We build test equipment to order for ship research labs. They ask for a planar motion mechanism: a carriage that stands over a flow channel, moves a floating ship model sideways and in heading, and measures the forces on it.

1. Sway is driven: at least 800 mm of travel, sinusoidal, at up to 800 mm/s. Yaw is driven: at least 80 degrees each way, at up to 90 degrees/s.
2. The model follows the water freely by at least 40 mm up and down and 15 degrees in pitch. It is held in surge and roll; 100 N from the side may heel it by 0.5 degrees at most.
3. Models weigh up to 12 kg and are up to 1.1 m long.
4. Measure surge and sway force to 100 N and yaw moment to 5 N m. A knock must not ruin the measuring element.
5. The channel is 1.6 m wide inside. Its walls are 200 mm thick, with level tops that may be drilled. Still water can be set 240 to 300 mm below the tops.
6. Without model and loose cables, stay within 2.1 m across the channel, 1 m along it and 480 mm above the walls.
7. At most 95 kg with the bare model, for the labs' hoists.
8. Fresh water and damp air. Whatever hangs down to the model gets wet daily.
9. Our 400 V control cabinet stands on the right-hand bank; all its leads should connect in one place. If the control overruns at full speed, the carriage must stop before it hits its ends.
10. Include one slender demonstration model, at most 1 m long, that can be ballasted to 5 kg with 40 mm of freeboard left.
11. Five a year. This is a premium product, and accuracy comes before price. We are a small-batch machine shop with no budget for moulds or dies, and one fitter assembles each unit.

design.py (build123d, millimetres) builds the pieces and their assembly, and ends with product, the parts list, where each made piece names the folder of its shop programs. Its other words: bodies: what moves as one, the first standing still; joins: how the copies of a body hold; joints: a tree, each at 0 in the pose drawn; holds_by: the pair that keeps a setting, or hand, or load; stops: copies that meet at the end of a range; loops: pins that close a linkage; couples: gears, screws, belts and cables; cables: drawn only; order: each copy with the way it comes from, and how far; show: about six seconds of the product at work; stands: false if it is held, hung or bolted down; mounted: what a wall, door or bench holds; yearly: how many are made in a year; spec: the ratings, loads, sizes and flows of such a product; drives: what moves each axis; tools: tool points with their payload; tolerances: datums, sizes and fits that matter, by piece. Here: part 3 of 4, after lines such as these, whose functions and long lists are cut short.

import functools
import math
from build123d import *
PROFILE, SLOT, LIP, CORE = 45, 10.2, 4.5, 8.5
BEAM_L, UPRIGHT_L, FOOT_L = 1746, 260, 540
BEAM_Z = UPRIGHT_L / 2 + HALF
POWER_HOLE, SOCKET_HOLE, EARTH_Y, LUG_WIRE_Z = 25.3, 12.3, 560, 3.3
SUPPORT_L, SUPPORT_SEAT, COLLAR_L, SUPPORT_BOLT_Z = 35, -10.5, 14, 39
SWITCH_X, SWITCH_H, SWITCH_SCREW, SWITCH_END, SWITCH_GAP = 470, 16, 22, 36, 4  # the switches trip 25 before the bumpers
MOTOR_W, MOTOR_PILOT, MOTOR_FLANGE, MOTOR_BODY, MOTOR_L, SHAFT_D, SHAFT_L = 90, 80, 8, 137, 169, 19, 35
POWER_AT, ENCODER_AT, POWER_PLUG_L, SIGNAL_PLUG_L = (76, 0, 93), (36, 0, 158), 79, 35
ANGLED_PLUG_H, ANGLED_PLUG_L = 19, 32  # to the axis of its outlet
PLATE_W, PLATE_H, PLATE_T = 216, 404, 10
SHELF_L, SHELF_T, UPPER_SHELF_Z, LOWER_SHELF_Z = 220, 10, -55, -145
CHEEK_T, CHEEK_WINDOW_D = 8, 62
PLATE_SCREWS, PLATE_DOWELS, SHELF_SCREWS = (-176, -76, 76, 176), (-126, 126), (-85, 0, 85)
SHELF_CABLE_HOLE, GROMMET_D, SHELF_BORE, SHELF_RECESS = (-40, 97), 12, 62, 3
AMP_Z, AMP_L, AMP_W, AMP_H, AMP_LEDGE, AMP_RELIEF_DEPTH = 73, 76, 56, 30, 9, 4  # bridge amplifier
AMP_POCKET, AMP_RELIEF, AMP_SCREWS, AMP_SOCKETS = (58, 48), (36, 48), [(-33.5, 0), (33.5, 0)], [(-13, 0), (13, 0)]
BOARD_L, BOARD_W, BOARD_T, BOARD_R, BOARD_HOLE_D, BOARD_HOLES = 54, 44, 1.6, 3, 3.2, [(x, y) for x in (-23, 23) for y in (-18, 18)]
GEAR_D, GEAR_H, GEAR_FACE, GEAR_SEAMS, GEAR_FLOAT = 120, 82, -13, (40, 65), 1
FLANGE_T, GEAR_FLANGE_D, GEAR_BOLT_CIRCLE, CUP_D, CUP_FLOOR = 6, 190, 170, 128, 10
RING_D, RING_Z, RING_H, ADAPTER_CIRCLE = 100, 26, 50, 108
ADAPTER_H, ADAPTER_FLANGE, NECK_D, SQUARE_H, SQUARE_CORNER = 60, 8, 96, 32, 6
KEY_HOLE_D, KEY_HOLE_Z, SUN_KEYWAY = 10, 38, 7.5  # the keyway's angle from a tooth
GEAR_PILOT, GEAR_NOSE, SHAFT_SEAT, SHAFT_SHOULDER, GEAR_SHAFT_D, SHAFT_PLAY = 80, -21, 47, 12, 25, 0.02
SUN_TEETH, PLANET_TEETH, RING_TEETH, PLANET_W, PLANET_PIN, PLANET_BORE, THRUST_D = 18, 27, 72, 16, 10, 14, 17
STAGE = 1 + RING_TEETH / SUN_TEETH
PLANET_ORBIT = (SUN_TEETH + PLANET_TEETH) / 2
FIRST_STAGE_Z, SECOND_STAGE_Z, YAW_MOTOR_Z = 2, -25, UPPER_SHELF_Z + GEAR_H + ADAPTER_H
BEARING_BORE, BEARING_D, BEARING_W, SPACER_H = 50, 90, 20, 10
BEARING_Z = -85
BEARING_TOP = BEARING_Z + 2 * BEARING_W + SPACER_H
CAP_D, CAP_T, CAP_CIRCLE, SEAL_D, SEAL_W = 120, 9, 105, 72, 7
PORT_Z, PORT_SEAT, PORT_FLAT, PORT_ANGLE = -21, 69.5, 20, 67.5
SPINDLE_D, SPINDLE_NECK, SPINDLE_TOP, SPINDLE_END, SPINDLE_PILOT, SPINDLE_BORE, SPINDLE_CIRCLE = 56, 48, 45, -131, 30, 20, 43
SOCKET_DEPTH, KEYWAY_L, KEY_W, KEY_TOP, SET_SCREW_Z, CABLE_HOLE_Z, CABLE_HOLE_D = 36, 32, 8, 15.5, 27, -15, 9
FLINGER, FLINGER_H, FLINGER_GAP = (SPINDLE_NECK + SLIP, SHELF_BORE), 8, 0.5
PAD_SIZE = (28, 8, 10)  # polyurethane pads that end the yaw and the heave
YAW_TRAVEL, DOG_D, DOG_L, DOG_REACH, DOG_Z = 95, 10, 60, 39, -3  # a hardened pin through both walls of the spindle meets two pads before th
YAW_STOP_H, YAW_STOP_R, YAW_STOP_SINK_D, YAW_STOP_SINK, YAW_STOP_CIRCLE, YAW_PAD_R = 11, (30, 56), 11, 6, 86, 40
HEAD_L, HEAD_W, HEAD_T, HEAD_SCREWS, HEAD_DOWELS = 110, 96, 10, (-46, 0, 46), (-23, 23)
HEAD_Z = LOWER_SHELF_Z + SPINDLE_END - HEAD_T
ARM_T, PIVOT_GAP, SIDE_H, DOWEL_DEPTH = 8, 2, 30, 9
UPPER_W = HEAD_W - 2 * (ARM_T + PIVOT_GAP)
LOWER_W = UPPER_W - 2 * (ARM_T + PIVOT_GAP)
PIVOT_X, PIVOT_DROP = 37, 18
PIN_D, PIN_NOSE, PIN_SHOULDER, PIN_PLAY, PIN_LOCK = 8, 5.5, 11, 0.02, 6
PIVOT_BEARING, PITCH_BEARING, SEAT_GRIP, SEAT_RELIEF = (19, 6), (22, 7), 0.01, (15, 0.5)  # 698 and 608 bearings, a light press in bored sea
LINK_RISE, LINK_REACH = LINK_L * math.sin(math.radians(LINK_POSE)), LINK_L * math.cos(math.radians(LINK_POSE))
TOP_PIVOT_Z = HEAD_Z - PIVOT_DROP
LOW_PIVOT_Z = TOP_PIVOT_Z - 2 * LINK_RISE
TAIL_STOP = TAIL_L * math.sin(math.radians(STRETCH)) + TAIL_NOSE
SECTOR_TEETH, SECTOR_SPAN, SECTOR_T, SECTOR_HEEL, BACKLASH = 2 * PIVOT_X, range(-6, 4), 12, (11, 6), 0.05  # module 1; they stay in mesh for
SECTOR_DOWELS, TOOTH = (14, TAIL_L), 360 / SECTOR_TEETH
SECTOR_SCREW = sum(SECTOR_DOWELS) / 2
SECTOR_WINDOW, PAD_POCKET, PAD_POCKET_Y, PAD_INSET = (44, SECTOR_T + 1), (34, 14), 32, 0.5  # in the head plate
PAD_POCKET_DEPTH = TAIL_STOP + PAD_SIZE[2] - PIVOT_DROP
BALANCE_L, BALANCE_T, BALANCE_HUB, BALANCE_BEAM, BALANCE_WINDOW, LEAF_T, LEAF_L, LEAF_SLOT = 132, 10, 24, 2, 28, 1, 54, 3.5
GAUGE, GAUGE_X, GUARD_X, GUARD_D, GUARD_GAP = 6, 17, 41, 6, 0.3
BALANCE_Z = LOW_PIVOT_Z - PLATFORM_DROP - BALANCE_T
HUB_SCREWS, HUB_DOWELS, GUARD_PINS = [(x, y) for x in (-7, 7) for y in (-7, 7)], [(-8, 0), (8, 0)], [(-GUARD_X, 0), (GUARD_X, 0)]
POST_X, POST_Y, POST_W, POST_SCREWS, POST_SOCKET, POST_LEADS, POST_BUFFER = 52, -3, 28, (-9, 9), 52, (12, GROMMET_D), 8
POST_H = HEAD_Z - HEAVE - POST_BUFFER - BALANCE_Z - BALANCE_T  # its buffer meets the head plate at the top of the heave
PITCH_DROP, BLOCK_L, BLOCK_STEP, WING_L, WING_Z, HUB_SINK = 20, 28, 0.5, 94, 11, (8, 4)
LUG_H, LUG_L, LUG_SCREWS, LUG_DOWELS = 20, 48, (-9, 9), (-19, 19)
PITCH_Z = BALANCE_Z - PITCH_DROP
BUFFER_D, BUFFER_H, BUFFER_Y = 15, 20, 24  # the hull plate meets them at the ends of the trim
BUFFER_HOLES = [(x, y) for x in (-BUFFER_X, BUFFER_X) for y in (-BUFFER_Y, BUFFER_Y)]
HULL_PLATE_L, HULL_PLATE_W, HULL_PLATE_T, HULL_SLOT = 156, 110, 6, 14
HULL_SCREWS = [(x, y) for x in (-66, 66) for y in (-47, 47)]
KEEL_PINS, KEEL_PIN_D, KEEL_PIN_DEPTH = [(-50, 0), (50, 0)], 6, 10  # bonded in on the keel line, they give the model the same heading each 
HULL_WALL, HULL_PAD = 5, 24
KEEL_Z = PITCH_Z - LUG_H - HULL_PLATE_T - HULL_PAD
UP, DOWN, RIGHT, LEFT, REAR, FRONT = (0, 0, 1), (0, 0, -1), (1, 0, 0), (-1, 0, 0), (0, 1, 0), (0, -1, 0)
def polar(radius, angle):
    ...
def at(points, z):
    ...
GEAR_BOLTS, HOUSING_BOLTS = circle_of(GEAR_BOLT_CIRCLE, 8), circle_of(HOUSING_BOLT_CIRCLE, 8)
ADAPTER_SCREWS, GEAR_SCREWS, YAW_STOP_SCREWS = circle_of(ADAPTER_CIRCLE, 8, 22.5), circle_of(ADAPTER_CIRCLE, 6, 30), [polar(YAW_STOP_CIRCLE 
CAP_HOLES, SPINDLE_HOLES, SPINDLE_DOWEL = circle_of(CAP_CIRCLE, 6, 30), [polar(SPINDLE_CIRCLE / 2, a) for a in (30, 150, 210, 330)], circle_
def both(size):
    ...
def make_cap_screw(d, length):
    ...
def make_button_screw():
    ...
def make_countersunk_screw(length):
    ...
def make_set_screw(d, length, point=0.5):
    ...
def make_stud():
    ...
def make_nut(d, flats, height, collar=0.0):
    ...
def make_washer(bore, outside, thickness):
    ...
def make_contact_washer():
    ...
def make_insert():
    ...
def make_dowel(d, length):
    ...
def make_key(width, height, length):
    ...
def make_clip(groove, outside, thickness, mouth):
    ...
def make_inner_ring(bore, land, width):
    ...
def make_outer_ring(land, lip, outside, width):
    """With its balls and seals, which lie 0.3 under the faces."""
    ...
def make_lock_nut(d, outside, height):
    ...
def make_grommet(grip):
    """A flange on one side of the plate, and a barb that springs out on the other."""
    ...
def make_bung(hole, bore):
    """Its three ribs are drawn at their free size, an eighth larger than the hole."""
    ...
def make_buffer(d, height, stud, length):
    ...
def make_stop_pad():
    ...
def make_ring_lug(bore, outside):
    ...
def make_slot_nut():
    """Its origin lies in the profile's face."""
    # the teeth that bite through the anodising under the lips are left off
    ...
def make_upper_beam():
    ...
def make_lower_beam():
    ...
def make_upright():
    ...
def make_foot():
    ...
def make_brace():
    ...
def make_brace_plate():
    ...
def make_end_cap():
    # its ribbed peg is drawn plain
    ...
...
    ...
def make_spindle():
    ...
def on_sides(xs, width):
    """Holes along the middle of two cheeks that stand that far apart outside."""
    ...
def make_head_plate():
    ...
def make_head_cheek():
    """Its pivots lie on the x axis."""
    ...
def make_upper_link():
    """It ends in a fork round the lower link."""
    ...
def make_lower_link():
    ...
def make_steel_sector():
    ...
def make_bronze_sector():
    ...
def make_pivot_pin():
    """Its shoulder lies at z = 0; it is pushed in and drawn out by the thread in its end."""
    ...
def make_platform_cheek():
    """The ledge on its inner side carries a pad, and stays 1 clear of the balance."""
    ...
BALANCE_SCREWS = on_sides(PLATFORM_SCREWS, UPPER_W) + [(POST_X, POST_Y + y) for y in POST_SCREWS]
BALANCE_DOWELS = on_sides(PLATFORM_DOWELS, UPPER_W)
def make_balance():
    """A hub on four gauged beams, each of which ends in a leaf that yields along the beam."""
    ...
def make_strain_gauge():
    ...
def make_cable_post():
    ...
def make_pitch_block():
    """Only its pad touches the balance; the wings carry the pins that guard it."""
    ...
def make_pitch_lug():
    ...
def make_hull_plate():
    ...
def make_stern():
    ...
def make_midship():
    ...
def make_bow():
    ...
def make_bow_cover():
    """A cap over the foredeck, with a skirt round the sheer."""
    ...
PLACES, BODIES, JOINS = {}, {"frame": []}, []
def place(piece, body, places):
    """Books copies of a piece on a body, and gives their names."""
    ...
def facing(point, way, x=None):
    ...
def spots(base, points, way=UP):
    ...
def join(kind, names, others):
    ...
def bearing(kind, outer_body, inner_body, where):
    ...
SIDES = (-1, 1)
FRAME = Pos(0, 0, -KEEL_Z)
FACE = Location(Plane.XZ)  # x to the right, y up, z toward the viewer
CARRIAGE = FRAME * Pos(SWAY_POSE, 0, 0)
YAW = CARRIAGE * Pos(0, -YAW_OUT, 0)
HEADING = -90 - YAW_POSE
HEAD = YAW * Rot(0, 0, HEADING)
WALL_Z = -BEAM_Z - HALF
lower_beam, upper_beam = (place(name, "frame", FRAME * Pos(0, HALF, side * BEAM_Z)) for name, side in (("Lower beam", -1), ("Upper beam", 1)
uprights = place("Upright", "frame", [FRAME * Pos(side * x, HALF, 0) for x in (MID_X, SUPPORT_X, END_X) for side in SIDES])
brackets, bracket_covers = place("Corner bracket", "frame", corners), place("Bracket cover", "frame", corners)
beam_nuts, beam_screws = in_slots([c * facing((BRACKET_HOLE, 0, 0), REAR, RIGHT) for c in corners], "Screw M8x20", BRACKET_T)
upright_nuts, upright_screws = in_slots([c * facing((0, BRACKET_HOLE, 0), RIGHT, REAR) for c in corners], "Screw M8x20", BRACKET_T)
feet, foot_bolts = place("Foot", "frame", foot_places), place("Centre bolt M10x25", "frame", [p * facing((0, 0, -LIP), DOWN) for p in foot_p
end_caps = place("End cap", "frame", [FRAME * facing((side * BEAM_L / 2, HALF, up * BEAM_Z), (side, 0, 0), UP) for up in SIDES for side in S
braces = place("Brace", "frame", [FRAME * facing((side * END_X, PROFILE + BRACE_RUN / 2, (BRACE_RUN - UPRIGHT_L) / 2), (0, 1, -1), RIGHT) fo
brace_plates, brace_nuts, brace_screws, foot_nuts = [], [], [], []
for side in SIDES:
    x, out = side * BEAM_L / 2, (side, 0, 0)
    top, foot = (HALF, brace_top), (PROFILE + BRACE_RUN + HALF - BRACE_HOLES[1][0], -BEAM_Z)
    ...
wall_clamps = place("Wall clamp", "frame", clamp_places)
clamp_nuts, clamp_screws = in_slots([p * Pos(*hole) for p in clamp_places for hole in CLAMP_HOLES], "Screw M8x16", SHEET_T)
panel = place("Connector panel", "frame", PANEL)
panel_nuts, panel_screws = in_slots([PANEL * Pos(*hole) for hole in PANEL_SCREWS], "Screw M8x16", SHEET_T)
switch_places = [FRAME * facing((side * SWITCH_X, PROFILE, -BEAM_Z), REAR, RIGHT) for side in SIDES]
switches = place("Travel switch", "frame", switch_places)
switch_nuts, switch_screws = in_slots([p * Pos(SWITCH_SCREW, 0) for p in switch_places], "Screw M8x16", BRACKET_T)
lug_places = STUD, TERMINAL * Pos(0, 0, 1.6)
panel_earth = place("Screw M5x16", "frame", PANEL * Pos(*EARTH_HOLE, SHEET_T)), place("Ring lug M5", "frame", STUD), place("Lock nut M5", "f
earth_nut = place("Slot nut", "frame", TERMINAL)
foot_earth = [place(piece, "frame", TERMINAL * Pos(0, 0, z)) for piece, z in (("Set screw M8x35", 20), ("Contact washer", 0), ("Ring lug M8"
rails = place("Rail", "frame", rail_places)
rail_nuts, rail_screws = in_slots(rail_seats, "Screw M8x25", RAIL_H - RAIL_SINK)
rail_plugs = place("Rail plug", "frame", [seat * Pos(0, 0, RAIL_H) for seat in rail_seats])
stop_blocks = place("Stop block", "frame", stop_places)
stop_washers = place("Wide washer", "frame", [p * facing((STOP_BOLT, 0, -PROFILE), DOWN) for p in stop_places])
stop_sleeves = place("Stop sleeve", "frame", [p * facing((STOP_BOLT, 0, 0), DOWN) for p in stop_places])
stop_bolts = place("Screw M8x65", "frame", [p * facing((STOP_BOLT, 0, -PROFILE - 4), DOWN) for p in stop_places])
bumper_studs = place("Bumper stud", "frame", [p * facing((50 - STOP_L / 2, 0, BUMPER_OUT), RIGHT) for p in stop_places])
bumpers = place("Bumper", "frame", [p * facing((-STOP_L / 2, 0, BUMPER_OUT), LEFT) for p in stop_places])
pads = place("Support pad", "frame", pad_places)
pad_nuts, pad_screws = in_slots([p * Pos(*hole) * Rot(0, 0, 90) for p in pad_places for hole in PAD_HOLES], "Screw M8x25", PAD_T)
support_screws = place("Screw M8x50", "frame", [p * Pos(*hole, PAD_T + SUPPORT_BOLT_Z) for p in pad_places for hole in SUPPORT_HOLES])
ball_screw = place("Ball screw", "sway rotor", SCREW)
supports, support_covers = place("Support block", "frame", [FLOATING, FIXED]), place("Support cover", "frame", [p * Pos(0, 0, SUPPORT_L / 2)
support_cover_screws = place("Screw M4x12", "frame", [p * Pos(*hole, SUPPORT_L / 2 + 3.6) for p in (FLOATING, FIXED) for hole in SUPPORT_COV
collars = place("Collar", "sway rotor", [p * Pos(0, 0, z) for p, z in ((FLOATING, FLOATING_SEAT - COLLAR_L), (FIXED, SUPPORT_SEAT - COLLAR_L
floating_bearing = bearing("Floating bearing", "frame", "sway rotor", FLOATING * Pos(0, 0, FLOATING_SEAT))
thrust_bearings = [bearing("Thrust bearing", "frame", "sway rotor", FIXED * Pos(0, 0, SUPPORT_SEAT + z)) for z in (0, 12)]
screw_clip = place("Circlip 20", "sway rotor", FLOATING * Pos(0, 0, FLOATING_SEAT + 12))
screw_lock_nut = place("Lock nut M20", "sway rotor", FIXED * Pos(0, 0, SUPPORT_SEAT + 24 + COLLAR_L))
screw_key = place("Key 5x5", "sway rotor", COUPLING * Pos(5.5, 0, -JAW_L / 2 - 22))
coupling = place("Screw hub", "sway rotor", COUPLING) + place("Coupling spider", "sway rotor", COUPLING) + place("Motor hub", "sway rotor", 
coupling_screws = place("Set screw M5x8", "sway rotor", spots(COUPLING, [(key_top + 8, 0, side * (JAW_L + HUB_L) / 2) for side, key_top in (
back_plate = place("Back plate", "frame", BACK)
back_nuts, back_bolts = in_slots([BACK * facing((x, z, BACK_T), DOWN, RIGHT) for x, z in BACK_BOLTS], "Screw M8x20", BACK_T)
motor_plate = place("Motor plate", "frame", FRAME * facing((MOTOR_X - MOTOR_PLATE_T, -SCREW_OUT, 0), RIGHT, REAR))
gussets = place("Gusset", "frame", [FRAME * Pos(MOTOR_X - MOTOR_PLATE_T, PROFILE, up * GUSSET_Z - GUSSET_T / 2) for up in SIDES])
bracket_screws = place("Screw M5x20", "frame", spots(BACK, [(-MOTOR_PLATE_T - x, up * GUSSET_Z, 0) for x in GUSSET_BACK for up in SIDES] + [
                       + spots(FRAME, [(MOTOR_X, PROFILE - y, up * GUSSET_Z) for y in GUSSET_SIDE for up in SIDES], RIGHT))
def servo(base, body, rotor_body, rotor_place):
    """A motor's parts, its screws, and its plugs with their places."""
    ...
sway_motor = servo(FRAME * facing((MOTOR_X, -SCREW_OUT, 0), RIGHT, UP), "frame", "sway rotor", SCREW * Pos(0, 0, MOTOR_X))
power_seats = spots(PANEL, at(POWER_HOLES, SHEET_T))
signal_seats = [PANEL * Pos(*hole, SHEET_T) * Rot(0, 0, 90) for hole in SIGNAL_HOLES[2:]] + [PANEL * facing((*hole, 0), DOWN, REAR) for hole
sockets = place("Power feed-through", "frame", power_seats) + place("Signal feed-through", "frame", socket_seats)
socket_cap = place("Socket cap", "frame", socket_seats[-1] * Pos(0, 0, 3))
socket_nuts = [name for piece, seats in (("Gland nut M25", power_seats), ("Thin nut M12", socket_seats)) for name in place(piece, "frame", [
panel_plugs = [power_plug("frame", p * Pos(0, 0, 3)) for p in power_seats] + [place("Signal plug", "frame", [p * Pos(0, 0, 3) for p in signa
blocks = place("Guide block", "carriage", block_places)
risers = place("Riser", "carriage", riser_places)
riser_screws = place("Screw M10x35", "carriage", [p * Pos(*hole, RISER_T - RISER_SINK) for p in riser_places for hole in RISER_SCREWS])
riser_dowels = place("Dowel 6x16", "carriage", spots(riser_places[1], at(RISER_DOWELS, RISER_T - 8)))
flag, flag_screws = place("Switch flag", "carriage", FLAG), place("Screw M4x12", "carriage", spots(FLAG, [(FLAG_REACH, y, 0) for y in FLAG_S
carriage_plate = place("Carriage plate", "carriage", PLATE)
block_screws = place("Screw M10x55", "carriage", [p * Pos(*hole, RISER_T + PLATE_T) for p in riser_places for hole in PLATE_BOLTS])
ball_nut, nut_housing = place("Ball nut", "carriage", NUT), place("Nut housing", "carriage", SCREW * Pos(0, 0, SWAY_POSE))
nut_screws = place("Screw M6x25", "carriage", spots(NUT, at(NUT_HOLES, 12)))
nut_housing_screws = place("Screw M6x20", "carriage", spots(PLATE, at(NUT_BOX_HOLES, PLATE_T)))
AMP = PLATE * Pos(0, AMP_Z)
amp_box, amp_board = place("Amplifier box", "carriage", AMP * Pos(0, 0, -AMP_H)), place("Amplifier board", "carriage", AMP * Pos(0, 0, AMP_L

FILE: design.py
board_screws = place("Screw M3x6", "carriage", spots(AMP, at(BOARD_HOLES, AMP_LEDGE + BOARD_T - AMP_H)))
amp_screws, amp_sockets = place("Screw M4x40", "carriage", spots(AMP, at(AMP_SCREWS, -AMP_H), DOWN)), place("Signal socket", "carriage", spots(AMP, at(AMP_SOCKETS, PLATE_T)))
amp_in, amp_out = (AMP * Pos(*p, PLATE_T + 3) * Rot(0, 0, angle) for p, angle in zip(AMP_SOCKETS, (-90, -55)))
amp_plugs = place("Angled plug", "carriage", [amp_in, amp_out])
cheeks = place("Cheek", "carriage", [CARRIAGE * facing((x, 0, 0), LEFT, FRONT) for x in (-PLATE_W / 2, PLATE_W / 2 + CHEEK_T)])
on_cheeks = lambda holes, x: [CARRIAGE * facing((side * x, -out, z), (side, 0, 0)) for side in SIDES for out, z in holes]
cheek_screws = place("Screw M5x16", "carriage", on_cheeks(CHEEK_SCREWS, PLATE_W / 2 + CHEEK_T))
plate_dowels, shelf_rests = (place("Dowel 5x16", "carriage", on_cheeks(holes, PLATE_W / 2 - CHEEK_T)) for holes in (CHEEK_DOWELS, CHEEK_RESTS))
join("press", plate_dowels, carriage_plate)
join("press", shelf_rests, cheeks)
join("press", riser_dowels, risers[1:])

# Yaw gearhead
GEAR = YAW * Pos(0, 0, UPPER_SHELF_Z)
upper_shelf, gear_flange = place("Upper shelf", "carriage", GEAR), place("Gear flange", "carriage", GEAR)
gear_bolts, gear_nuts = place("Screw M6x25", "carriage", spots(GEAR, at(GEAR_BOLTS, SHELF_T))), place("Lock nut M6", "carriage", spots(GEAR, at(GEAR_BOLTS, -FLANGE_T), DOWN))
gear_screws = place("Screw M5x20", "carriage", spots(GEAR, at(GEAR_SCREWS, GEAR_FACE - CUP_FLOOR), DOWN))
gear_housing, adapter = place("Gear housing", "carriage", GEAR), place("Motor adapter", "carriage", GEAR * Pos(0, 0, GEAR_H))
ring_gear, gear_seal = place("Ring gear", "carriage", GEAR * Pos(0, 0, RING_Z)), place("Gear seal", "carriage", GEAR * Pos(0, 0, GEAR_NOSE))
PLANET_RATIO = -RING_TEETH / PLANET_TEETH
planets, planet_places = [], []
for turned, z in ((HEADING * STAGE, FIRST_STAGE_Z), (HEADING, SECOND_STAGE_Z)):
    for angle in (0, 120, 240):
        planet_places.append(YAW * Rot(0, 0, turned + angle) * Pos(PLANET_ORBIT, 0, z) * Rot(0, 0, turned * PLANET_RATIO))
        planets += place("Planet", f"planet {len(planets) + 1}", planet_places[-1])
needles = place("Needle bearing", "first carrier", planet_places[:3]) + place("Needle bearing", "spindle", planet_places[3:])
SUN = YAW * Pos(0, 0, YAW_MOTOR_Z) * Rot(0, 0, HEADING * STAGE ** 2 + 360 / SUN_TEETH + SUN_KEYWAY)
sun, first_carrier = place("Sun gear", "yaw rotor", SUN), place("First carrier", "first carrier", YAW * Rot(0, 0, HEADING * STAGE))
output_carrier = place("Output carrier", "spindle", HEAD)
key_hole_plug = place("Blanking plug", "carriage", GEAR * facing((-MOTOR_W / 2, 0, GEAR_H + KEY_HOLE_Z), LEFT))
join("press", key_hole_plug, adapter)
sun_screw = place("Set screw M5x8", "yaw rotor", SUN * facing((20, 0, KEY_HOLE_Z - ADAPTER_H), RIGHT))
shaft_seat = UPPER_SHELF_Z + SHAFT_SHOULDER
shaft_bearing = bearing("Shaft bearing", "carriage", "spindle", YAW * Pos(0, 0, shaft_seat - 24))  # its two rows as one pair of rings
shaft_clip = place("Circlip 25", "spindle", HEAD * Pos(0, 0, shaft_seat - 25.2))
gearhead = gear_housing + adapter + ring_gear + gear_seal + sun + first_carrier + output_carrier + planets + needles + shaft_bearing + shaft_clip
yaw_motor = servo(YAW * Pos(0, 0, YAW_MOTOR_Z), "carriage", "yaw rotor", SUN)

# Spindle unit
HOUSING, SHAFT = YAW * Pos(0, 0, LOWER_SHELF_Z), HEAD * Pos(0, 0, LOWER_SHELF_Z)
OUTLET = HOUSING * Rot(0, 0, PORT_ANGLE)
lower_shelf, spindle_housing = place("Lower shelf", "carriage", HOUSING), place("Spindle housing", "carriage", OUTLET)
housing_bolts = place("Screw M6x25", "carriage", spots(HOUSING, at(HOUSING_BOLTS, SHELF_T)))
housing_nuts = place("Lock nut M6", "carriage", spots(HOUSING, at(HOUSING_BOLTS, -FLANGE_T), DOWN))
housing_socket = place("Signal socket", "carriage", OUTLET * facing((PORT_SEAT, 0, PORT_Z), RIGHT))
housing_out = OUTLET * facing((PORT_SEAT + 3, 0, PORT_Z), RIGHT, DOWN)
housing_plug = place("Angled plug", "carriage", housing_out)
YAW_STOP = HOUSING * Pos(0, 0, SHELF_RECESS - YAW_STOP_H)
yaw_stop, yaw_stop_screws = place("Yaw stop", "carriage", YAW_STOP), place("Screw M6x12", "carriage", spots(YAW_STOP, at(YAW_STOP_SCREWS, YAW_STOP_SINK), DOWN))
yaw_pads = place("Stop pad", "carriage", [HOUSING * yaw_stop_face(side) * facing((0, 0, DOG_Z), (0, side, 0), RIGHT) for side in SIDES])
join("glue", yaw_pads, yaw_stop)
shelf_grommets = place("Shelf grommet", "carriage", [base * Pos(*SHELF_CABLE_HOLE, SHELF_T) for base in (GEAR, HOUSING)])
join("snap", shelf_grommets, upper_shelf + lower_shelf)
CAP = OUTLET * Pos(0, 0, BEARING_Z)
seal_cap, lower_seal = place("Seal cap", "carriage", CAP), place("Lower lip seal", "carriage", CAP * facing((0, 0, -1 - SEAL_W), UP))
upper_seal = place("Upper lip seal", "carriage", HOUSING * facing((0, 0, SHELF_T), DOWN))
cap_screws = place("Countersunk screw M4x16", "carriage", spots(CAP, at(CAP_HOLES, -CAP_T - 1), DOWN))
spindle, cable_seal = place("Spindle", "spindle", SHAFT), place("Cable seal", "spindle", SHAFT * facing((0, 0, SPINDLE_END - 4), DOWN))
join("press", lower_seal + upper_seal + cable_seal, seal_cap + lower_shelf + spindle)
spindle_bearings = [bearing("Spindle bearing", "carriage", "spindle", HOUSING * Pos(0, 0, z)) for z in (BEARING_Z, BEARING_TOP - BEARING_W)]
spacers = [place(name, body, HOUSING * Pos(0, 0, BEARING_Z + BEARING_W))[0] for name, body in (("Inner spacer", "spindle"), ("Outer spacer", "carriage"))]
spindle_nut = place("Lock nut M50", "spindle", SHAFT * Pos(0, 0, BEARING_TOP))
shaft_key = place("Key 8x7", "spindle", SHAFT * Pos(KEY_TOP - 7, 0, SPINDLE_TOP - SOCKET_DEPTH + 8))
spindle_screw = place("Set screw M6x8", "spindle", SHAFT * facing((KEY_TOP + 8, 0, SET_SCREW_Z), RIGHT))
dog = place("Dowel 10x60", "spindle", SHAFT * facing((DOG_L - DOG_REACH, 0, DOG_Z), LEFT))
FLINGER_AT = SHAFT * Pos(0, 0, SHELF_T + FLINGER_GAP)
flinger, flinger_screw = place("Flinger", "spindle", FLINGER_AT), place("Set screw M4x6", "spindle", FLINGER_AT * facing((-SPINDLE_NECK / 2 - PIN_LOCK, 0, FLINGER_H / 2), LEFT))

# Linkage
TOP = HEAD * Pos(0, 0, HEAD_Z)
head_plate = place("Head plate", "spindle", TOP)
head_bolts, head_dowel = place("Screw M6x20", "spindle", spots(TOP, at(SPINDLE_HOLES, 0), DOWN)), place("Dowel 5x16", "spindle", TOP * Pos(*SPINDLE_DOWEL[0], 2))
pair = lambda z, width: [HEAD * Rot(0, 0, angle) * Pos(0, width / 2, z) * FACE for angle in (180, 0)]
head_cheeks, head_screws = place("Head cheek", "spindle", pair(TOP_PIVOT_Z, HEAD_W)), place("Screw M4x20", "spindle", spots(TOP, at(on_sides(HEAD_SCREWS, HEAD_W), HEAD_T)))
head_cheek_dowels = place("Dowel 4x16", "spindle", spots(TOP, at(on_sides(HEAD_DOWELS, HEAD_W), -8)))
head_pads = place("Stop pad", "spindle", [TOP * facing((0, y, PAD_POCKET_DEPTH), DOWN, RIGHT) for y in both(UPPER_W - ARM_T + 2 * PAD_INSET)])
join("press", head_dowel + dog, spindle)
join("press", head_cheek_dowels, head_plate)
join("glue", head_pads, head_plate)


def pivot(x, z, width, pin_body, ring_body, seat, lock, kind="Pivot bearing", size=PIVOT_BEARING):
    """Two bearings in the piece `seat`, two stub pins in the fork round it, and their set screws, which point out toward lock."""
    middle = HEAD * facing((x, 0, z), REAR, lock)
    ends = [middle * Rot(180, 0, 0), middle]
    parts = dict(at=middle, bearings=[bearing(kind, ring_body, pin_body, end * Pos(0, 0, width / 2 - size[1])) for end in ends],
                 pins=place("Pivot pin", pin_body, [end * facing((0, 0, width / 2), DOWN) for end in ends]),
                 screws=place("Set screw M4x6", pin_body, [end * facing(((PIN_SHOULDER - PIN_PLAY) / 2 + PIN_LOCK, 0, width / 2 + PIVOT_GAP + ARM_T / 2), RIGHT) for end in ends]))
    join("press", [b[0] for b in parts["bearings"]], seat)
    return parts

def geared_link(level, end):
    """level 1 is above the elbow, end 1 toward the bow. The upper sectors lie to starboard and the lower to port, so that they pass each other."""
    body = f"{'upper' if level > 0 else 'lower'} {'fore' if end > 0 else 'aft'} link"
    width, z = (UPPER_W, TOP_PIVOT_Z) if level > 0 else (LOWER_W, LOW_PIVOT_Z)
    hand = level * end
    base = HEAD * facing((end * PIVOT_X, 0, z), (0, hand, 0), (end * LINK_REACH, 0, -level * LINK_RISE))
    mesh = HEAD * facing((end * PIVOT_X, -level * (width / 2 - ARM_T - SECTOR_T / 2), z), (0, hand, 0), (-end, 0, 0)) * Pos(0, 0, -SECTOR_T / 2) * Rot(0, 0, (1 - hand) * TOOTH / 4)
    on_tail = lambda radii, depth: spots(HEAD, [(end * (PIVOT_X - radius), -level * (width / 2 - depth), z) for radius in radii], (0, -level, 0))
    frame = place("Upper link" if level > 0 else "Lower link", body, base)
    parts = dict(body=body, frame=frame, sector=place("Steel sector" if hand > 0 else "Bronze sector", body, mesh),
                 dowels=place("Dowel 4x16", body, on_tail(SECTOR_DOWELS, 16)), screw=place("Countersunk screw M4x16", body, on_tail([SECTOR_SCREW], 0)),
                 pivots=[pivot(end * PIVOT_X, z, width, "spindle" if level > 0 else "platform", body, frame, (0, 0, -level))])
    if level < 0:
        parts["pivots"].append(pivot(end * (PIVOT_X + LINK_REACH), z + LINK_RISE, width, body.replace("lower", "upper"), body, frame, (end * LINK_REACH, 0, -LINK_RISE)))
    join("press", parts["dowels"], frame)
    return parts


upper_fore, upper_aft, lower_fore, lower_aft = (geared_link(level, end) for level in (1, -1) for end in (1, -1))
BALANCE = HEAD * Pos(0, 0, BALANCE_Z)
balance, platform_cheeks = place("Balance", "platform", BALANCE), place("Platform cheek", "platform", pair(LOW_PIVOT_Z, UPPER_W))
platform_dowels = place("Dowel 4x16", "platform", spots(BALANCE, at(BALANCE_DOWELS, BALANCE_T - 8)))
platform_pads = place("Stop pad", "platform", [HEAD * Pos(0, y, LOW_PIVOT_Z - TAIL_STOP - PAD_SIZE[2]) for y in both(LOWER_W - ARM_T + 2 * PAD_INSET)])
join("press", platform_dowels, balance)
join("glue", platform_pads, platform_cheeks)
gauge_places = [BALANCE * Rot(0, 0, angle) * facing((GAUGE_X, side * BALANCE_BEAM / 2, BALANCE_T / 2), (0, side, 0), RIGHT) for angle in (0, 90, 180, 270) for side in SIDES]
gauges = place("Strain gauge", "platform", gauge_places)
join("glue", gauges, balance)
POST = BALANCE * facing((POST_X - ARM_T / 2, POST_Y, BALANCE_T), RIGHT, REAR)
cable_post, post_buffer = place("Cable post", "platform", POST), place("Heave buffer", "platform", POST * facing((0, POST_H, ARM_T / 2), REAR))
post_grommet = place("Post grommet", "platform", POST * facing((0, POST_LEADS[0], 0), DOWN))
join("snap", post_grommet, cable_post)
POST_SEAT = POST * facing((0, POST_SOCKET, 0), DOWN, REAR)
post_socket, post_nut = place("Signal socket", "platform", POST_SEAT), place("Thin nut M12", "platform", POST * Pos(0, POST_SOCKET, ARM_T))
post_plug = place("Signal plug", "platform", POST_SEAT * Pos(0, 0, 3) * Rot(0, 0, 90))
platform_screws = place("Screw M4x20", "platform", spots(BALANCE, at(BALANCE_SCREWS, 0), DOWN))
pitch_block = place("Pitch block", "platform", HEAD * Pos(0, 0, PITCH_Z) * FACE)
hub_screws = place("Screw M4x40", "platform", spots(BALANCE, at(HUB_SCREWS, HUB_SINK[1] - PITCH_DROP - BLOCK_L / 2), DOWN))
hub_pins = place("Dowel 4x16", "platform", spots(BALANCE, at(HUB_DOWELS, -8))) + place("Dowel 6x16", "platform", spots(BALANCE, at(GUARD_PINS, WING_Z - PITCH_DROP)))
join("press", hub_pins, pitch_block)
pitch_pivot = pivot(0, PITCH_Z, UPPER_W, "hull", "platform", pitch_block, UP, "Pitch bearing", PITCH_BEARING)
buffers = place("Trim buffer", "platform", spots(BALANCE, at(BUFFER_HOLES, 0), DOWN))

# Hull
KEEL = HEAD * Pos(0, 0, KEEL_Z)
PAD = KEEL * Pos(0, 0, HULL_PAD)
lugs, hull_plate = place("Pitch lug", "hull", pair(PITCH_Z, HEAD_W)), place("Hull plate", "hull", PAD)
lug_screws = place("Countersunk screw M4x16", "hull", spots(PAD, at(on_sides(LUG_SCREWS, HEAD_W), 0), DOWN))
lug_dowels, keel_pins = place("Dowel 4x12", "hull", spots(PAD, at(on_sides(LUG_DOWELS, HEAD_W), 0.5))), place("Dowel 6x16", "hull", spots(PAD, at(KEEL_PINS, -KEEL_PIN_DEPTH)))
join("press", lug_dowels, hull_plate)
stern, midship, bow, bow_cover = (place(name, "hull", KEEL) for name in ("Stern", "Midship", "Bow", "Bow cover"))
inserts, hull_washers = place("Insert M6", "hull", spots(PAD, at(HULL_SCREWS, 0))), place("Washer M6", "hull", spots(PAD, at(HULL_SCREWS, HULL_PLATE_T)))
hull_screws = place("Screw M6x14", "hull", spots(PAD, at(HULL_SCREWS, HULL_PLATE_T + 1.6)))
join("press", inserts, midship)
join("glue", stern + bow + keel_pins + bow_cover, 4 * midship + bow)


# ---------------------------------------------------------------- order of assembly
def point(base, *local):
    return [round(v, 3) for v in (base * Pos(*local)).position]


def way(base, local):
    return [round(v, 5) for v in (base * Pos(*local)).position - base.position]


def put(names, direction=None, travel=60):
    return [{"put": names, "from": list(direction), "travel": travel} if direction else {"put": names}]


def axial(names, travel=60, local=UP):
    """Each copy comes along an axis of its own, as a screw does."""
    steps = {}
    for name in names:
        piece, _, number = name.rpartition("-")
        steps.setdefault(tuple(way(PLACES[piece][int(number) - 1], local)), []).append(name)
    return [step for direction, same in steps.items() for step in put(same, direction, travel)]


def group(name, steps, direction=None, travel=60):
    return [{"group": name, "steps": steps}, *put(["@" + name], direction, travel)]


AHEAD, ASTERN, PORT, STARBOARD = (way(HEAD, local) for local in (RIGHT, LEFT, REAR, FRONT))
seat_bearings = lambda p: put(p["bearings"][0], STARBOARD, 10) + put(p["bearings"][1], PORT, 10)
close_pivot = lambda p: axial(p["pins"], 20, DOWN) + axial(p["screws"], 10)


def from_the_sides(names, rise):
    """Copies to starboard and port in turn: each comes in from its side at that height, and then goes straight home."""
    return [{"put": names[k::2], "path": [[0, 0, rise], way(HEAD, (0, side * 400, 0))]} for k, side in enumerate(SIDES)]


def link_group(parts, direction, travel):
    steps = put(parts["frame"]) + put(parts["sector"], ASTERN if "fore" in parts["body"] else AHEAD, 30) + axial(parts["dowels"] + parts["screw"], 20)
    return group(parts["body"], steps + [step for p in parts["pivots"] for step in seat_bearings(p)], direction, travel) + close_pivot(parts["pivots"][0])


def motor_steps(motor, direction):
    return put(motor["parts"], direction, 220) + axial(motor["screws"], 30) + axial(motor["power"], 15) + axial(motor["signal"], 15)


frame_steps = (put(lower_beam) + put(uprights, UP) + put(upright_nuts + pad_nuts, UP, UPRIGHT_L) + put(upper_beam, UP)
               + put(beam_nuts + rail_nuts + back_nuts + switch_nuts, RIGHT, BEAM_L) + axial(switches, 20) + axial(switch_screws, 30)
               + put(brackets, FRONT) + axial(beam_screws + upright_screws, 60) + put(bracket_covers, FRONT)
               + [step for k, side in enumerate(SIDES) for step in group(f"foot {k + 1}", put([feet[k]]) + axial([foot_bolts[k]], 30), (side, 0, 0))]
               + put(foot_nuts + clamp_nuts + panel_nuts + earth_nut, REAR, FOOT_L) + axial(end_caps, 20)
               + [step for k in (0, 1) for step in group(f"brace {k + 1}", put([braces[k]]) + put(brace_nuts[k], (0, 1, -1), 420), (0, 1, 1))]
               + put(brace_plates[:2], LEFT, 20) + put(brace_plates[2:], RIGHT, 20) + axial(brace_screws, 25) + axial(wall_clamps) + axial(clamp_screws, 50)
               + group("panel", put(panel) + [step for names in (*panel_earth, sockets, socket_nuts, socket_cap) for step in axial(names, 30)], RIGHT) + axial(panel_screws, 25)
               + [step for names in foot_earth for step in axial(names, 40)])
rail_steps = (put(rails, FRONT) + axial(rail_screws, 40) + axial(rail_plugs, 10) + put(blocks[2:], LEFT, 780) + put(blocks[:2], LEFT, 780)
              + axial(stop_blocks) + axial(stop_sleeves) + axial(stop_washers, 10) + axial(stop_bolts, 70) + axial(bumper_studs, 70) + axial(bumpers, 20) + put(pads, FRONT) + axial(pad_screws, 30))
screw_steps = (put(ball_screw + ball_nut) + put(nut_housing, LEFT, 700) + axial(nut_screws, 35) + axial(collars[:2], 110) + axial(supports, 120)
               + axial(floating_bearing, 40) + axial(screw_clip, 30) + axial(thrust_bearings[0], 100) + axial(thrust_bearings[1], 100) + axial(collars[2:], 80)
               + axial(support_covers, 80) + axial(support_cover_screws, 20) + axial(screw_lock_nut, 60) + put(screw_key, FRONT, 10))
sway_steps = (group("motor bracket", put(back_plate) + put(motor_plate, FRONT) + put(gussets, LEFT) + axial(bracket_screws, 25), REAR, 160) + axial(back_bolts, 25)
              + group("screw", screw_steps, FRONT, 100) + axial(support_screws) + put(coupling, RIGHT, 200) + motor_steps(sway_motor, RIGHT) + axial(coupling_screws, 15))
gear_steps = put(gearhead) + put(gear_flange, DOWN, 80) + axial(gear_screws, 25) + put(shaft_key, AHEAD, 10)
shaft_steps = put(spindle) + put(spindle_bearings[0], UP, 140) + put(spacers, UP, 120) + put(spindle_bearings[1], UP, 110) + put(spindle_nut, UP, 90) + axial(dog, DOG_L)
shelf_steps = (put(lower_shelf) + put(upper_seal, DOWN, 15) + axial(shelf_grommets[1:], 15)
               + group("yaw stop", put(yaw_stop) + axial(yaw_pads, 15), DOWN, 20) + axial(yaw_stop_screws, 20))
spindle_steps = (put(spindle_housing) + axial(housing_socket, 40) + group("shaft", shaft_steps, DOWN, 150)
                 + group("cap", put(seal_cap) + put(lower_seal, UP, 15), DOWN, 70) + axial(cap_screws, 25) + axial(cable_seal, 15)
                 + group("shelf", shelf_steps, UP) + axial(housing_bolts + housing_nuts, 30) + axial(housing_plug, 15) + put(flinger, UP, 40) + axial(flinger_screw, 10))
yaw_steps = group("spindle unit", spindle_steps) + group("gear unit", gear_steps, UP) + group("upper shelf", put(upper_shelf) + axial(shelf_grommets[:1], 15), UP, 160)
on_shelves = [name for k, name in enumerate(cheek_screws) if k % len(CHEEK_SCREWS) >= len(PLATE_SCREWS)]
# The gearhead's nuts come in between the shelves from the front, the rearmost round the spindle
nut_steps = [{"put": [name], "path": [[0, 0, -25], *[[40, 0, 0]] * (abs(x) < 1 < y), [0, -SHELF_L, 0]]} for name, (x, y) in zip(gear_nuts, GEAR_BOLTS)]
plate_steps = (put(carriage_plate) + axial(plate_dowels, 15) + axial(amp_sockets, 20) + group("amplifier", put(amp_box) + axial(amp_board, 30) + axial(board_screws, 30), REAR) + axial(amp_screws, 40) + axial(amp_plugs, 15)
               + put(cheeks[:1], LEFT) + put(cheeks[1:], RIGHT) + axial(shelf_rests + [name for name in cheek_screws if name not in on_shelves], 25))
carriage_steps = (put(risers[:1], FRONT) + axial(riser_screws[:2]) + group("upper riser", put(risers[1:]) + axial(riser_dowels, 15), FRONT) + axial(riser_screws[2:])
                  + group("plate", plate_steps, FRONT) + axial(block_screws + nut_housing_screws) + put(flag, DOWN, 70) + axial(flag_screws, 20)
                  + group("yaw unit", yaw_steps, FRONT, 240) + axial(on_shelves, 25) + axial(gear_bolts, 30) + nut_steps + axial(spindle_screw, 15)
                  + motor_steps(yaw_motor, UP) + axial(sun_screw, 35) + axial(key_hole_plug, 15))
linkage_steps = (put(balance) + put(gauges, UP, 15) + put(platform_dowels, UP, 15)
                 + group("pitch block", put(pitch_block) + put(hub_pins, UP, 15) + seat_bearings(pitch_pivot), DOWN) + axial(hub_screws, 45)
                 + put(platform_cheeks, UP) + put(platform_pads, UP, 40) + group("post", put(cable_post) + axial(post_grommet + post_buffer, 15), UP) + axial(platform_screws + buffers, 25)
                 + group("hull fitting", put(hull_plate) + put(lug_dowels, UP, 15) + put(lugs, UP) + axial(lug_screws, 20), DOWN) + close_pivot(pitch_pivot)
                 + link_group(lower_fore, UP, 100) + link_group(lower_aft, ASTERN, 100) + axial(post_socket + post_nut, 18) + axial(post_plug, 15))
fork_steps = (put(head_plate) + put(head_pads + head_cheek_dowels, DOWN, 20) + put(head_cheeks, DOWN) + axial(head_screws, 25)
              + link_group(upper_fore, DOWN, 60) + link_group(upper_aft, ASTERN, 100))
head_steps = (put(head_dowel, DOWN, 20) + group("head", fork_steps, DOWN) + axial(head_bolts, 25)
              + group("linkage", linkage_steps, DOWN) + close_pivot(lower_fore["pivots"][1]) + close_pivot(lower_aft["pivots"][1]))
# The model is screwed on before the channel is filled
hull_steps = (group("model", put(midship) + axial(inserts + keel_pins, 15) + put(stern, ASTERN, 30) + put(bow, AHEAD, 30) + put(bow_cover, AHEAD, 130), DOWN, 140)
              + from_the_sides(hull_washers, 135) + from_the_sides(hull_screws, 135))
ORDER = frame_steps + rail_steps + sway_steps + carriage_steps + head_steps + hull_steps + [step for plug in panel_plugs for step in axial(plug, 15)]


# ---------------------------------------------------------------- cables
def cable(d, finish, *runs):
    """Each run is a body, a base and points on it; a fourth item is the direction there, which else follows the neighbours."""
    spots = [(body, Vector(point(base, *p[:3])), way(base, p[3]) if len(p) > 3 else None) for body, base, points in runs for p in points]
    lead = lambda k: (spots[k + 1][1] - spots[k][1]).normalized() + (spots[k][1] - spots[k - 1][1]).normalized()
    return {"d": d, "finish": finish, "through": [[body, list(p), [round(v, 4) for v in Vector(given or lead(k)).normalized()]] for k, (body, p, given) in enumerate(spots)]}


def leaving(body, plug, length):
    return body, plug, [(0, 0, length - 9, UP), (0, 0, length + 4, UP)]


def entering(body, plug, length):
    return body, plug, [(0, 0, length + 14, DOWN), (0, 0, length - 9, DOWN)]


def angled(plug, way):
    """The run in an angled plug's outlet; way 1 leaves it and -1 enters."""
    return "carriage", plug, [(ANGLED_PLUG_L + x, 0, ANGLED_PLUG_H, (way, 0, 0)) for x in (-9, 4)[::way]]


def gauge_lead(gauge):
    """It stays in the balance's window until it is clear of the sectors."""
    x, y, _ = (BALANCE.inverse() * gauge).position
    ahead, port = math.copysign(1, x), math.copysign(1, y)
    round_hub = [(15 * ahead, 15 * port, BALANCE_T / 2)] * (abs(y) > abs(x))
    lane, lead_z, socket_z = POST_Y + y / 12 + port / 2, BALANCE_T + POST_LEADS[0], BALANCE_T + POST_SOCKET
    return cable(0.8, "red plastic", ("platform", gauge, [(0, 0, 0.4, UP), (0, 0, 2, UP)]),
                 ("platform", BALANCE, [*round_hub, (19 * ahead, 6 * port, BALANCE_T - 1, UP), (19 * ahead + 6, 5 * port, BALANCE_T + 4, RIGHT), (POST_X - 10, lane, lead_z, RIGHT),
                                        (POST_X + 6, lane, lead_z, RIGHT), (POST_X + 19, lane, lead_z + 14, UP), (POST_X + 20, lane, socket_z - 8, UP), (POST_X + 11, lane, socket_z, LEFT)]))


def switch_lead(side, switch, plug):
    """The far switch's lead lies in the beam's rear slot, and passes over the near switch."""
    low, lane = -BEAM_Z + 11 - 3 * side, 74 - 3 * side
    in_slot = [(130 - SWITCH_X, PROFILE - 7, -BEAM_Z, RIGHT), (SWITCH_X - 110, PROFILE - 7, -BEAM_Z, RIGHT), (SWITCH_X - 50, PROFILE + 4, -BEAM_Z + 3), (SWITCH_X, PROFILE + 5, low + 1, RIGHT)]
    return cable(3.5, "black rubber", ("frame", switch, [(SWITCH_END, 0, SWITCH_H / 2, RIGHT)]),
                 ("frame", FRAME, [*in_slot * (side < 0), (570, PROFILE + 10, low), (650, lane, low, RIGHT), (730, lane + 8, low), (785 + 4 * side, 160, low, REAR), (785 + 4 * side, 300, -112)]),
                 entering("frame", plug, SIGNAL_PLUG_L))


def on_bank(reach, plug, length):
    """A loop that lies on the bank, out to x = reach, and rises to its plug."""
    x, y, z = (FRAME.inverse() * plug * Pos(0, 0, length)).position
    return (("frame", FRAME, [(reach - 90, -50, WALL_Z + 5), (reach, 140, WALL_Z + 5, REAR), (reach - 60, y - 70, WALL_Z + 8), (x + 110, y, z - 16)]), entering("frame", plug, length))


# The cabinet on the bank is left out; its leads plug into the free side of the panel's feed-throughs.
# 400 V three-phase, 2.6 A at full power, from the cabinet's isolator, 30 mA type B residual current device, 6 A breakers and filter to two 750 W servo drives:
#   sway motor (2.1 A, 6.3 peak): sway drive, orange 4 x 1.5 mm2 with earth; its encoder: that drive's 5 V input, green screened pairs
#   yaw motor (2.1 A, 6.3 peak): yaw drive, orange 4 x 1.5 mm2 with earth; its encoder: that drive's 5 V input, green screened pairs
#   each drive limits its motor's current and heat and has a braking resistor; the motors have no brake, as no weight acts on either axis
#   while a model is on the balance, the drives' limits are set to 300 N in sway and 25 N m in yaw; past the balance's guard pins, the linkage bears the rated 540 N
#   the controller checks the 300 N limit ahead of each run with a model, and doesn't start without it
#   a travel switch starts the sway drive's quick stop, a ramp of 16 m/s2 that may use the peak torque: the 300 N limit doesn't apply to it
#   the controller keeps the bow and stern off the channel's walls, and the yaw within 90 degrees
#   the stop button on the cabinet opens a two-channel safety relay: both drives brake, and then their torque is taken off
#   the switch on the fence's gate opens the same relay; its lead plugs into the panel's top socket
# 24 V, 0.2 A, from the cabinet's control supply through a 1 A fuse:
#   two travel switches (0.02 A each): limit inputs of the sway drive, black 3-core leads behind the lower beam
#   bridge amplifier (0.05 A, behind a resettable fuse of its own): black screened 8-core lead beside the orange one
#   the controller's differential inputs read its three filtered outputs against its own reference, and divide them by the excitation, which the same lead brings back
# 10 V, 30 mA, from the amplifier's regulator: three 1000 ohm bridges on the balance, by two screened 8-core leads that plug in at the post, the spindle housing and the amplifier
#   their plugs have screw terminals, and go on once the leads are threaded; the spindle unit drops off its shelf by its eight bolts, which opens its chamber
ORANGE, GREEN = "#e8743c rubber", "#4da868 rubber"
power_ends, signal_ends = ([seat * Pos(0, 0, 3) for seat in seats] for seats in (power_seats, signal_seats))
BOARD_TOP, POWER_GRIP = AMP_LEDGE + BOARD_T - AMP_H, POWER_PLUG_L - 4
CABLES = [
    cable(8.5, ORANGE, leaving("carriage", yaw_motor["power_at"], POWER_GRIP), ("carriage", YAW, [(88, 0, 53), (133, 2, 5, (1, 0, -0.85)), (236, 8, -67, (1, 0.08, -0.64))]),
          ("frame", FRAME, [(768, -125, -138, (1, 0.1, 0.06)), (854, -115, -149), (925, -108, WALL_Z + 5, RIGHT)]), *on_bank(1290, power_ends[1], POWER_GRIP)),
    cable(6.5, GREEN, leaving("carriage", yaw_motor["signal_at"], SIGNAL_PLUG_L), ("carriage", YAW, [(126, 0, 229), (177, 0, 185), (262, 3, 96, (1, 0.03, -1))]),
          ("frame", FRAME, [(800, -150, -114, (1, 0.08, -0.1)), (922, -140, -142), (1030, -130, WALL_Z + 5, (1, 0.05, 0))]), *on_bank(1325, signal_ends[1], SIGNAL_PLUG_L)),
    cable(8.5, ORANGE, leaving("frame", sway_motor["power_at"], POWER_GRIP),
          ("frame", FRAME, [(737, -48, 83), (702, -62, 116), (730, -85, 148), (790, -105, 130), (838, -115, 86), (876, -118, 16), (911, -105, -72), (944, -82, -150), (1000, 0, WALL_Z + 5),
                            (1060, 180, WALL_Z + 5), (1050, 330, -140)]), entering("frame", power_ends[0], POWER_GRIP)),
    cable(6.5, GREEN, leaving("frame", sway_motor["signal_at"], SIGNAL_PLUG_L),
          ("frame", FRAME, [(946, -46, 106), (977, -46, 120, RIGHT), (1024, -46, 107), (1086, -46, 76), (1162, -46, 24), (1226, -42, -26), (1290, 50, -110), (1250, 330, -140), (1060, 485, -95)]),
          entering("frame", signal_ends[2], SIGNAL_PLUG_L)),
    cable(4, "black rubber", angled(amp_out, 1), ("carriage", YAW, [(58, 72, 33), (92, 26, 26), (134, 10, 5, (1, 0, -0.85)), (238, 16, -67, (1, 0.08, -0.64))]),
          ("frame", FRAME, [(771, -117, -138, (1, 0.1, 0.06)), (857, -107, -149), (928, -100, WALL_Z + 5, RIGHT)]), *on_bank(1275, signal_ends[0], SIGNAL_PLUG_L)),
    # the loop under the head gives the heave its slack, and the one in the spindle housing the yaw
    cable(4, "black rubber", leaving("platform", POST_SEAT * Pos(0, 0, 3), SIGNAL_PLUG_L), ("platform", HEAD, [(-45, -6, LOW_PIVOT_Z + 23, LEFT)]),
          ("spindle", HEAD, [(-64, -3, TOP_PIVOT_Z - 46, UP), (-45, 0, TOP_PIVOT_Z - 25, RIGHT), (-17, 0, TOP_PIVOT_Z - 25, RIGHT), (0, 0, TOP_PIVOT_Z - 8, UP), (0, 0, HEAD_Z + 18, UP)]),
          ("spindle", SHAFT, [(-3, 0, CABLE_HOLE_Z - 20, UP), (15, 0, CABLE_HOLE_Z, RIGHT), (28, 0, CABLE_HOLE_Z, RIGHT), (*polar(50, 28), CABLE_HOLE_Z, (*polar(1, 110), 0))]),
          ("carriage", OUTLET, [(*polar(52, -100), -16, (*polar(1, -10), 0)), (*polar(41, -38), PORT_Z + 3, (*polar(1, 70), 0)), (PORT_SEAT - 15, 0, PORT_Z, RIGHT)])),
    cable(4, "black rubber", angled(housing_out, 1),
          ("carriage", HOUSING, [(0, 92, -85, LEFT), (*SHELF_CABLE_HOLE, -45, UP), (*SHELF_CABLE_HOLE, -2, UP)]), ("carriage", GEAR, [(*SHELF_CABLE_HOLE, 20, UP)]), angled(amp_in, -1)),
    *[cable(4, "black rubber", ("carriage", AMP * Pos(*p), [(0, 0, PLATE_T - 15, DOWN), (0, 0, BOARD_TOP, DOWN)])) for p in AMP_SOCKETS],  # the sockets' tails, plugged into the board
    *[gauge_lead(gauge) for gauge in gauge_places],
    *[switch_lead(*ends) for ends in zip(SIDES, switch_places, signal_ends[:2:-1])],
    cable(4, "#9bbf30 plastic", ("frame", lug_places[0], [(12, 0, LUG_WIRE_Z, RIGHT), (20, 0, LUG_WIRE_Z, RIGHT)]), ("frame", lug_places[1], [(20, 0, LUG_WIRE_Z, LEFT), (12, 0, LUG_WIRE_Z, LEFT)])),  # earth bond
]


def copies(piece, shape):
    return [location * shape for location in PLACES[piece]]


if __name__ == "__main__":
    assembly = Compound(children=[
        *copies("Upper beam", make_upper_beam()),  # Upper beam
        *copies("Lower beam", make_lower_beam()),  # Lower beam
        *copies("Upright", make_upright()),  # Upright
        *copies("Foot", make_foot()),  # Foot
        *copies("Brace", make_brace()),  # Brace
        *copies("Brace plate", make_brace_plate()),  # Brace plate
        *copies("Wall clamp", make_wall_clamp()),  # Wall clamp
        *copies("Connector panel", make_connector_panel()),  # Connector panel
        *copies("Stop block", make_stop_block()),  # Stop block
        *copies("Stop sleeve", make_stop_sleeve()),  # Stop sleeve
        *copies("Support pad", make_support_pad()),  # Support pad
        *copies("Back plate", make_back_plate()),  # Back plate
        *copies("Motor plate", make_motor_plate()),  # Motor plate
        *copies("Gusset", make_gusset()),  # Gusset
        *copies("Nut housing", make_nut_housing()),  # Nut housing

        *copies("Riser", make_riser()),  # Riser
        *copies("Switch flag", make_switch_flag()),  # Switch flag
        *copies("Carriage plate", make_carriage_plate()),  # Carriage plate
        *copies("Cheek", make_cheek()),  # Cheek
        *copies("Upper shelf", make_upper_shelf()),  # Upper shelf
        *copies("Lower shelf", make_lower_shelf()),  # Lower shelf
        *copies("Amplifier box", make_amplifier_box()),  # Amplifier box
        *copies("Amplifier board", make_amplifier_board()),  # Amplifier board
        *copies("Gear flange", make_gear_flange()),  # Gear flange
        *copies("Spindle housing", make_spindle_housing()),  # Spindle housing
        *copies("Seal cap", make_seal_cap()),  # Seal cap
        *copies("Inner spacer", make_inner_spacer()),  # Inner spacer
        *copies("Outer spacer", make_outer_spacer()),  # Outer spacer
        *copies("Spindle", make_spindle()),  # Spindle
        *copies("Flinger", make_flinger()),  # Flinger
        *copies("Yaw stop", make_yaw_stop()),  # Yaw stop
        *copies("Head plate", make_head_plate()),  # Head plate
        *copies("Head cheek", make_head_cheek()),  # Head cheek
        *copies("Upper link", make_upper_link()),  # Upper link
        *copies("Lower link", make_lower_link()),  # Lower link
        *copies("Steel sector", make_steel_sector()),  # Steel sector
        *copies("Bronze sector", make_bronze_sector()),  # Bronze sector
        *copies("Pivot pin", make_pivot_pin()),  # Pivot pin
        *copies("Platform cheek", make_platform_cheek()),  # Platform cheek
        *copies("Balance", make_balance()),  # Balance
        *copies("Cable post", make_cable_post()),  # Cable post
        *copies("Pitch block", make_pitch_block()),  # Pitch block
        *copies("Pitch lug", make_pitch_lug()),  # Pitch lug
        *copies("Hull plate", make_hull_plate()),  # Hull plate
        *copies("Stern", make_stern()),  # Stern
        *copies("Midship", make_midship()),  # Midship
        *copies("Bow", make_bow()),  # Bow
        *copies("Bow cover", make_bow_cover()),  # Bow cover
        *copies("Corner bracket", make_corner_bracket()),  # Corner bracket
        *copies("Bracket cover", make_bracket_cover()),  # Bracket cover
        *copies("End cap", make_end_cap()),  # End cap
        *copies("Slot nut", make_slot_nut()),  # Slot nut
        *copies("Rail", make_rail()),  # Rail
        *copies("Rail plug", make_rail_plug()),  # Rail plug
        *copies("Guide block", make_guide_block()),  # Guide block
        *copies("Bumper", make_bumper()),  # Bumper
        *copies("Ball screw", make_ball_screw()),  # Ball screw
        *copies("Ball nut", make_ball_nut()),  # Ball nut
        *copies("Support block", make_support_block()),  # Support block
        *copies("Support cover", make_support_cover()),  # Support cover
        *copies("Coupling spider", make_coupling_spider()),  # Coupling spider
        *copies("Motor case", make_motor_case()),  # Motor case
        *copies("Motor stator", make_motor_stator()),  # Motor stator
        *copies("Motor rotor", make_motor_rotor()),  # Motor rotor
        *copies("Motor encoder", make_motor_encoder()),  # Motor encoder
        *copies("Gear housing", make_gear_housing()),  # Gear housing
        *copies("Motor adapter", make_motor_adapter()),  # Motor adapter
        *copies("Ring gear", make_ring_gear()),  # Ring gear
        *copies("Sun gear", make_sun_gear()),  # Sun gear
        *copies("Planet", make_planet()),  # Planet
        *copies("First carrier", make_first_carrier()),  # First carrier
        *copies("Output carrier", make_output_carrier()),  # Output carrier
        *copies("Needle bearing", make_needle_bearing()),  # Needle bearing
        *copies("Gear seal", make_lip_seal(GEAR_SHAFT_D - SHAFT_PLAY, SHAFT_SEAT)),  # Gear seal
        *copies("Lower lip seal", make_lip_seal(SPINDLE_D, SEAL_D)),  # Lower lip seal
        *copies("Upper lip seal", make_lip_seal(SPINDLE_NECK, SHELF_BORE)),  # Upper lip seal
        *copies("Cable seal", make_bung(SPINDLE_BORE, 4)),  # Cable seal
        *copies("Blanking plug", make_bung(KEY_HOLE_D, 0)),  # Blanking plug
        *copies("Trim buffer", make_buffer(BUFFER_D, BUFFER_H, 4, 10)),  # Trim buffer
        *copies("Heave buffer", make_buffer(POST_BUFFER, POST_BUFFER, 3, 6)),  # Heave buffer
        *copies("Stop pad", make_stop_pad()),  # Stop pad
        *copies("Strain gauge", make_strain_gauge()),  # Strain gauge
        *copies("Travel switch", make_travel_switch()),  # Travel switch
        *copies("Power plug", make_power_plug()),  # Power plug
        *copies("Signal plug", make_signal_plug()),  # Signal plug
        *copies("Angled plug", make_angled_plug()),  # Angled plug
        *copies("Screw hub", make_coupling_hub(17, 5, 10.5)),  # Screw hub
        *copies("Motor hub", make_coupling_hub(SHAFT_D, 6, 12)),  # Motor hub
        *copies("Motor bearing", make_spacer(20, 47, 14)),  # Motor bearing
        *copies("Plug sleeve", make_spacer(24, 28, 33)),  # Plug sleeve
        *copies("Power feed-through", make_socket(23, 25, 32, 12, tail=9)),  # Power feed-through
        *copies("Signal feed-through", make_socket(12, 12, 18, 20)),  # Signal feed-through
        *copies("Signal socket", make_socket(12, 12, 18, 15)),  # Signal socket
        *copies("Socket cap", make_socket_cap()),  # Socket cap
        *copies("Collar", make_spacer(20.02, 27, COLLAR_L)),  # Collar
        *copies("Floating bearing outer ring", make_outer_ring(27, 35, 42, 12)),  # Floating bearing outer ring
        *copies("Floating bearing inner ring", make_inner_ring(20, 27, 12)),  # Floating bearing inner ring
        *copies("Thrust bearing outer ring", make_outer_ring(27, 35, 42, 12)),  # Thrust bearing outer ring
        *copies("Thrust bearing inner ring", make_inner_ring(20, 27, 12)),  # Thrust bearing inner ring
        *copies("Shaft bearing outer ring", make_outer_ring(32, 40, 47, 24)),  # Shaft bearing outer ring
        *copies("Shaft bearing inner ring", make_inner_ring(25, 32, 24)),  # Shaft bearing inner ring
        *copies("Spindle bearing outer ring", make_outer_ring(63, 77, BEARING_D, BEARING_W)),  # Spindle bearing outer ring
        *copies("Spindle bearing inner ring", make_inner_ring(BEARING_BORE, 63, BEARING_W)),  # Spindle bearing inner ring
        *copies("Pivot bearing outer ring", make_outer_ring(11.5, 16.5, *PIVOT_BEARING)),  # Pivot bearing outer ring
        *copies("Pivot bearing inner ring", make_inner_ring(PIN_D, 11.5, PIVOT_BEARING[1])),  # Pivot bearing inner ring
        *copies("Pitch bearing outer ring", make_outer_ring(12.5, 19, *PITCH_BEARING)),  # Pitch bearing outer ring
        *copies("Pitch bearing inner ring", make_inner_ring(PIN_D, 12.5, PITCH_BEARING[1])),  # Pitch bearing inner ring
        *copies("Lock nut M20", make_lock_nut(20, 32, 9.6)),  # Lock nut M20
        *copies("Lock nut M50", make_lock_nut(BEARING_BORE, 70, 14)),  # Lock nut M50
        *copies("Circlip 20", make_clip(19, 25, 1.2, 3)),  # Circlip 20
        *copies("Circlip 25", make_clip(23.9, 31, 1.2, 3)),  # Circlip 25
        *copies("Key 5x5", make_key(5, 5, 20)),  # Key 5x5
        *copies("Key 8x7", make_key(KEY_W, 7, 25)),  # Key 8x7
        *copies("Bumper stud", make_stud()),  # Bumper stud
        *copies("Centre bolt M10x25", make_button_screw()),  # Centre bolt M10x25
        *copies("Insert M6", make_insert()),  # Insert M6
        *copies("Washer M6", make_washer(6.4, 12, 1.6)),  # Washer M6
        *copies("Wide washer", make_washer(8.4, 23, 4)),  # Wide washer
        *copies("Contact washer", make_contact_washer()),  # Contact washer
        *copies("Shelf grommet", make_grommet(SHELF_T)),  # Shelf grommet
        *copies("Post grommet", make_grommet(ARM_T)),  # Post grommet
        *copies("Ring lug M5", make_ring_lug(5.3, 10)),  # Ring lug M5
        *copies("Ring lug M8", make_ring_lug(8.4, 14)),  # Ring lug M8
        *copies("Lock nut M5", make_nut(5, 8, 4.7, 1.5)),  # Lock nut M5
        *copies("Lock nut M6", make_nut(6, 10, 5.2, 1.8)),  # Lock nut M6
        *copies("Lock nut M8", make_nut(8, 13, 6.8, 2.4)),  # Lock nut M8
        *copies("Thin nut M12", make_nut(12, 18, 6)),  # Thin nut M12
        *copies("Gland nut M25", make_nut(25, 30, 3.5)),  # Gland nut M25
        *copies("Screw M3x6", make_cap_screw(3, 6)),  # Screw M3x6
        *copies("Screw M4x12", make_cap_screw(4, 12)),  # Screw M4x12
        *copies("Screw M4x20", make_cap_screw(4, 20)),  # Screw M4x20
        *copies("Screw M4x40", make_cap_screw(4, 40)),  # Screw M4x40
        *copies("Screw M5x16", make_cap_screw(5, 16)),  # Screw M5x16
        *copies("Screw M5x20", make_cap_screw(5, 20)),  # Screw M5x20
        *copies("Screw M6x12", make_cap_screw(6, 12)),  # Screw M6x12
        *copies("Screw M6x14", make_cap_screw(6, 14)),  # Screw M6x14
        *copies("Screw M6x20", make_cap_screw(6, 20)),  # Screw M6x20
        *copies("Screw M6x25", make_cap_screw(6, 25)),  # Screw M6x25
        *copies("Screw M8x16", make_cap_screw(8, 16)),  # Screw M8x16
        *copies("Screw M8x20", make_cap_screw(8, 20)),  # Screw M8x20
        *copies("Screw M8x25", make_cap_screw(8, 25)),  # Screw M8x25
        *copies("Screw M8x50", make_cap_screw(8, 50)),  # Screw M8x50
        *copies("Screw M8x65", make_cap_screw(8, 65)),  # Screw M8x65
        *copies("Screw M10x35", make_cap_screw(10, 35)),  # Screw M10x35
        *copies("Screw M10x55", make_cap_screw(10, 55)),  # Screw M10x55
        *copies("Countersunk screw M4x16", make_countersunk_screw(16)),  # Countersunk screw M4x16
        *copies("Set screw M4x6", make_set_screw(4, PIN_LOCK)),  # Set screw M4x6
        *copies("Set screw M5x8", make_set_screw(5, 8)),  # Set screw M5x8
        *copies("Set screw M6x8", make_set_screw(6, 8)),  # Set screw M6x8
        *copies("Set screw M8x35", make_set_screw(8, 35, point=3)),  # Set screw M8x35
        *copies("Dowel 4x12", make_dowel(4, 12)),  # Dowel 4x12
        *copies("Dowel 4x16", make_dowel(4, 16)),  # Dowel 4x16
        *copies("Dowel 5x16", make_dowel(5, 16)),  # Dowel 5x16
        *copies("Dowel 6x16", make_dowel(6, 16)),  # Dowel 6x16
        *copies("Dowel 10x60", make_dowel(DOG_D, DOG_L)),  # Dowel 10x60
    ])
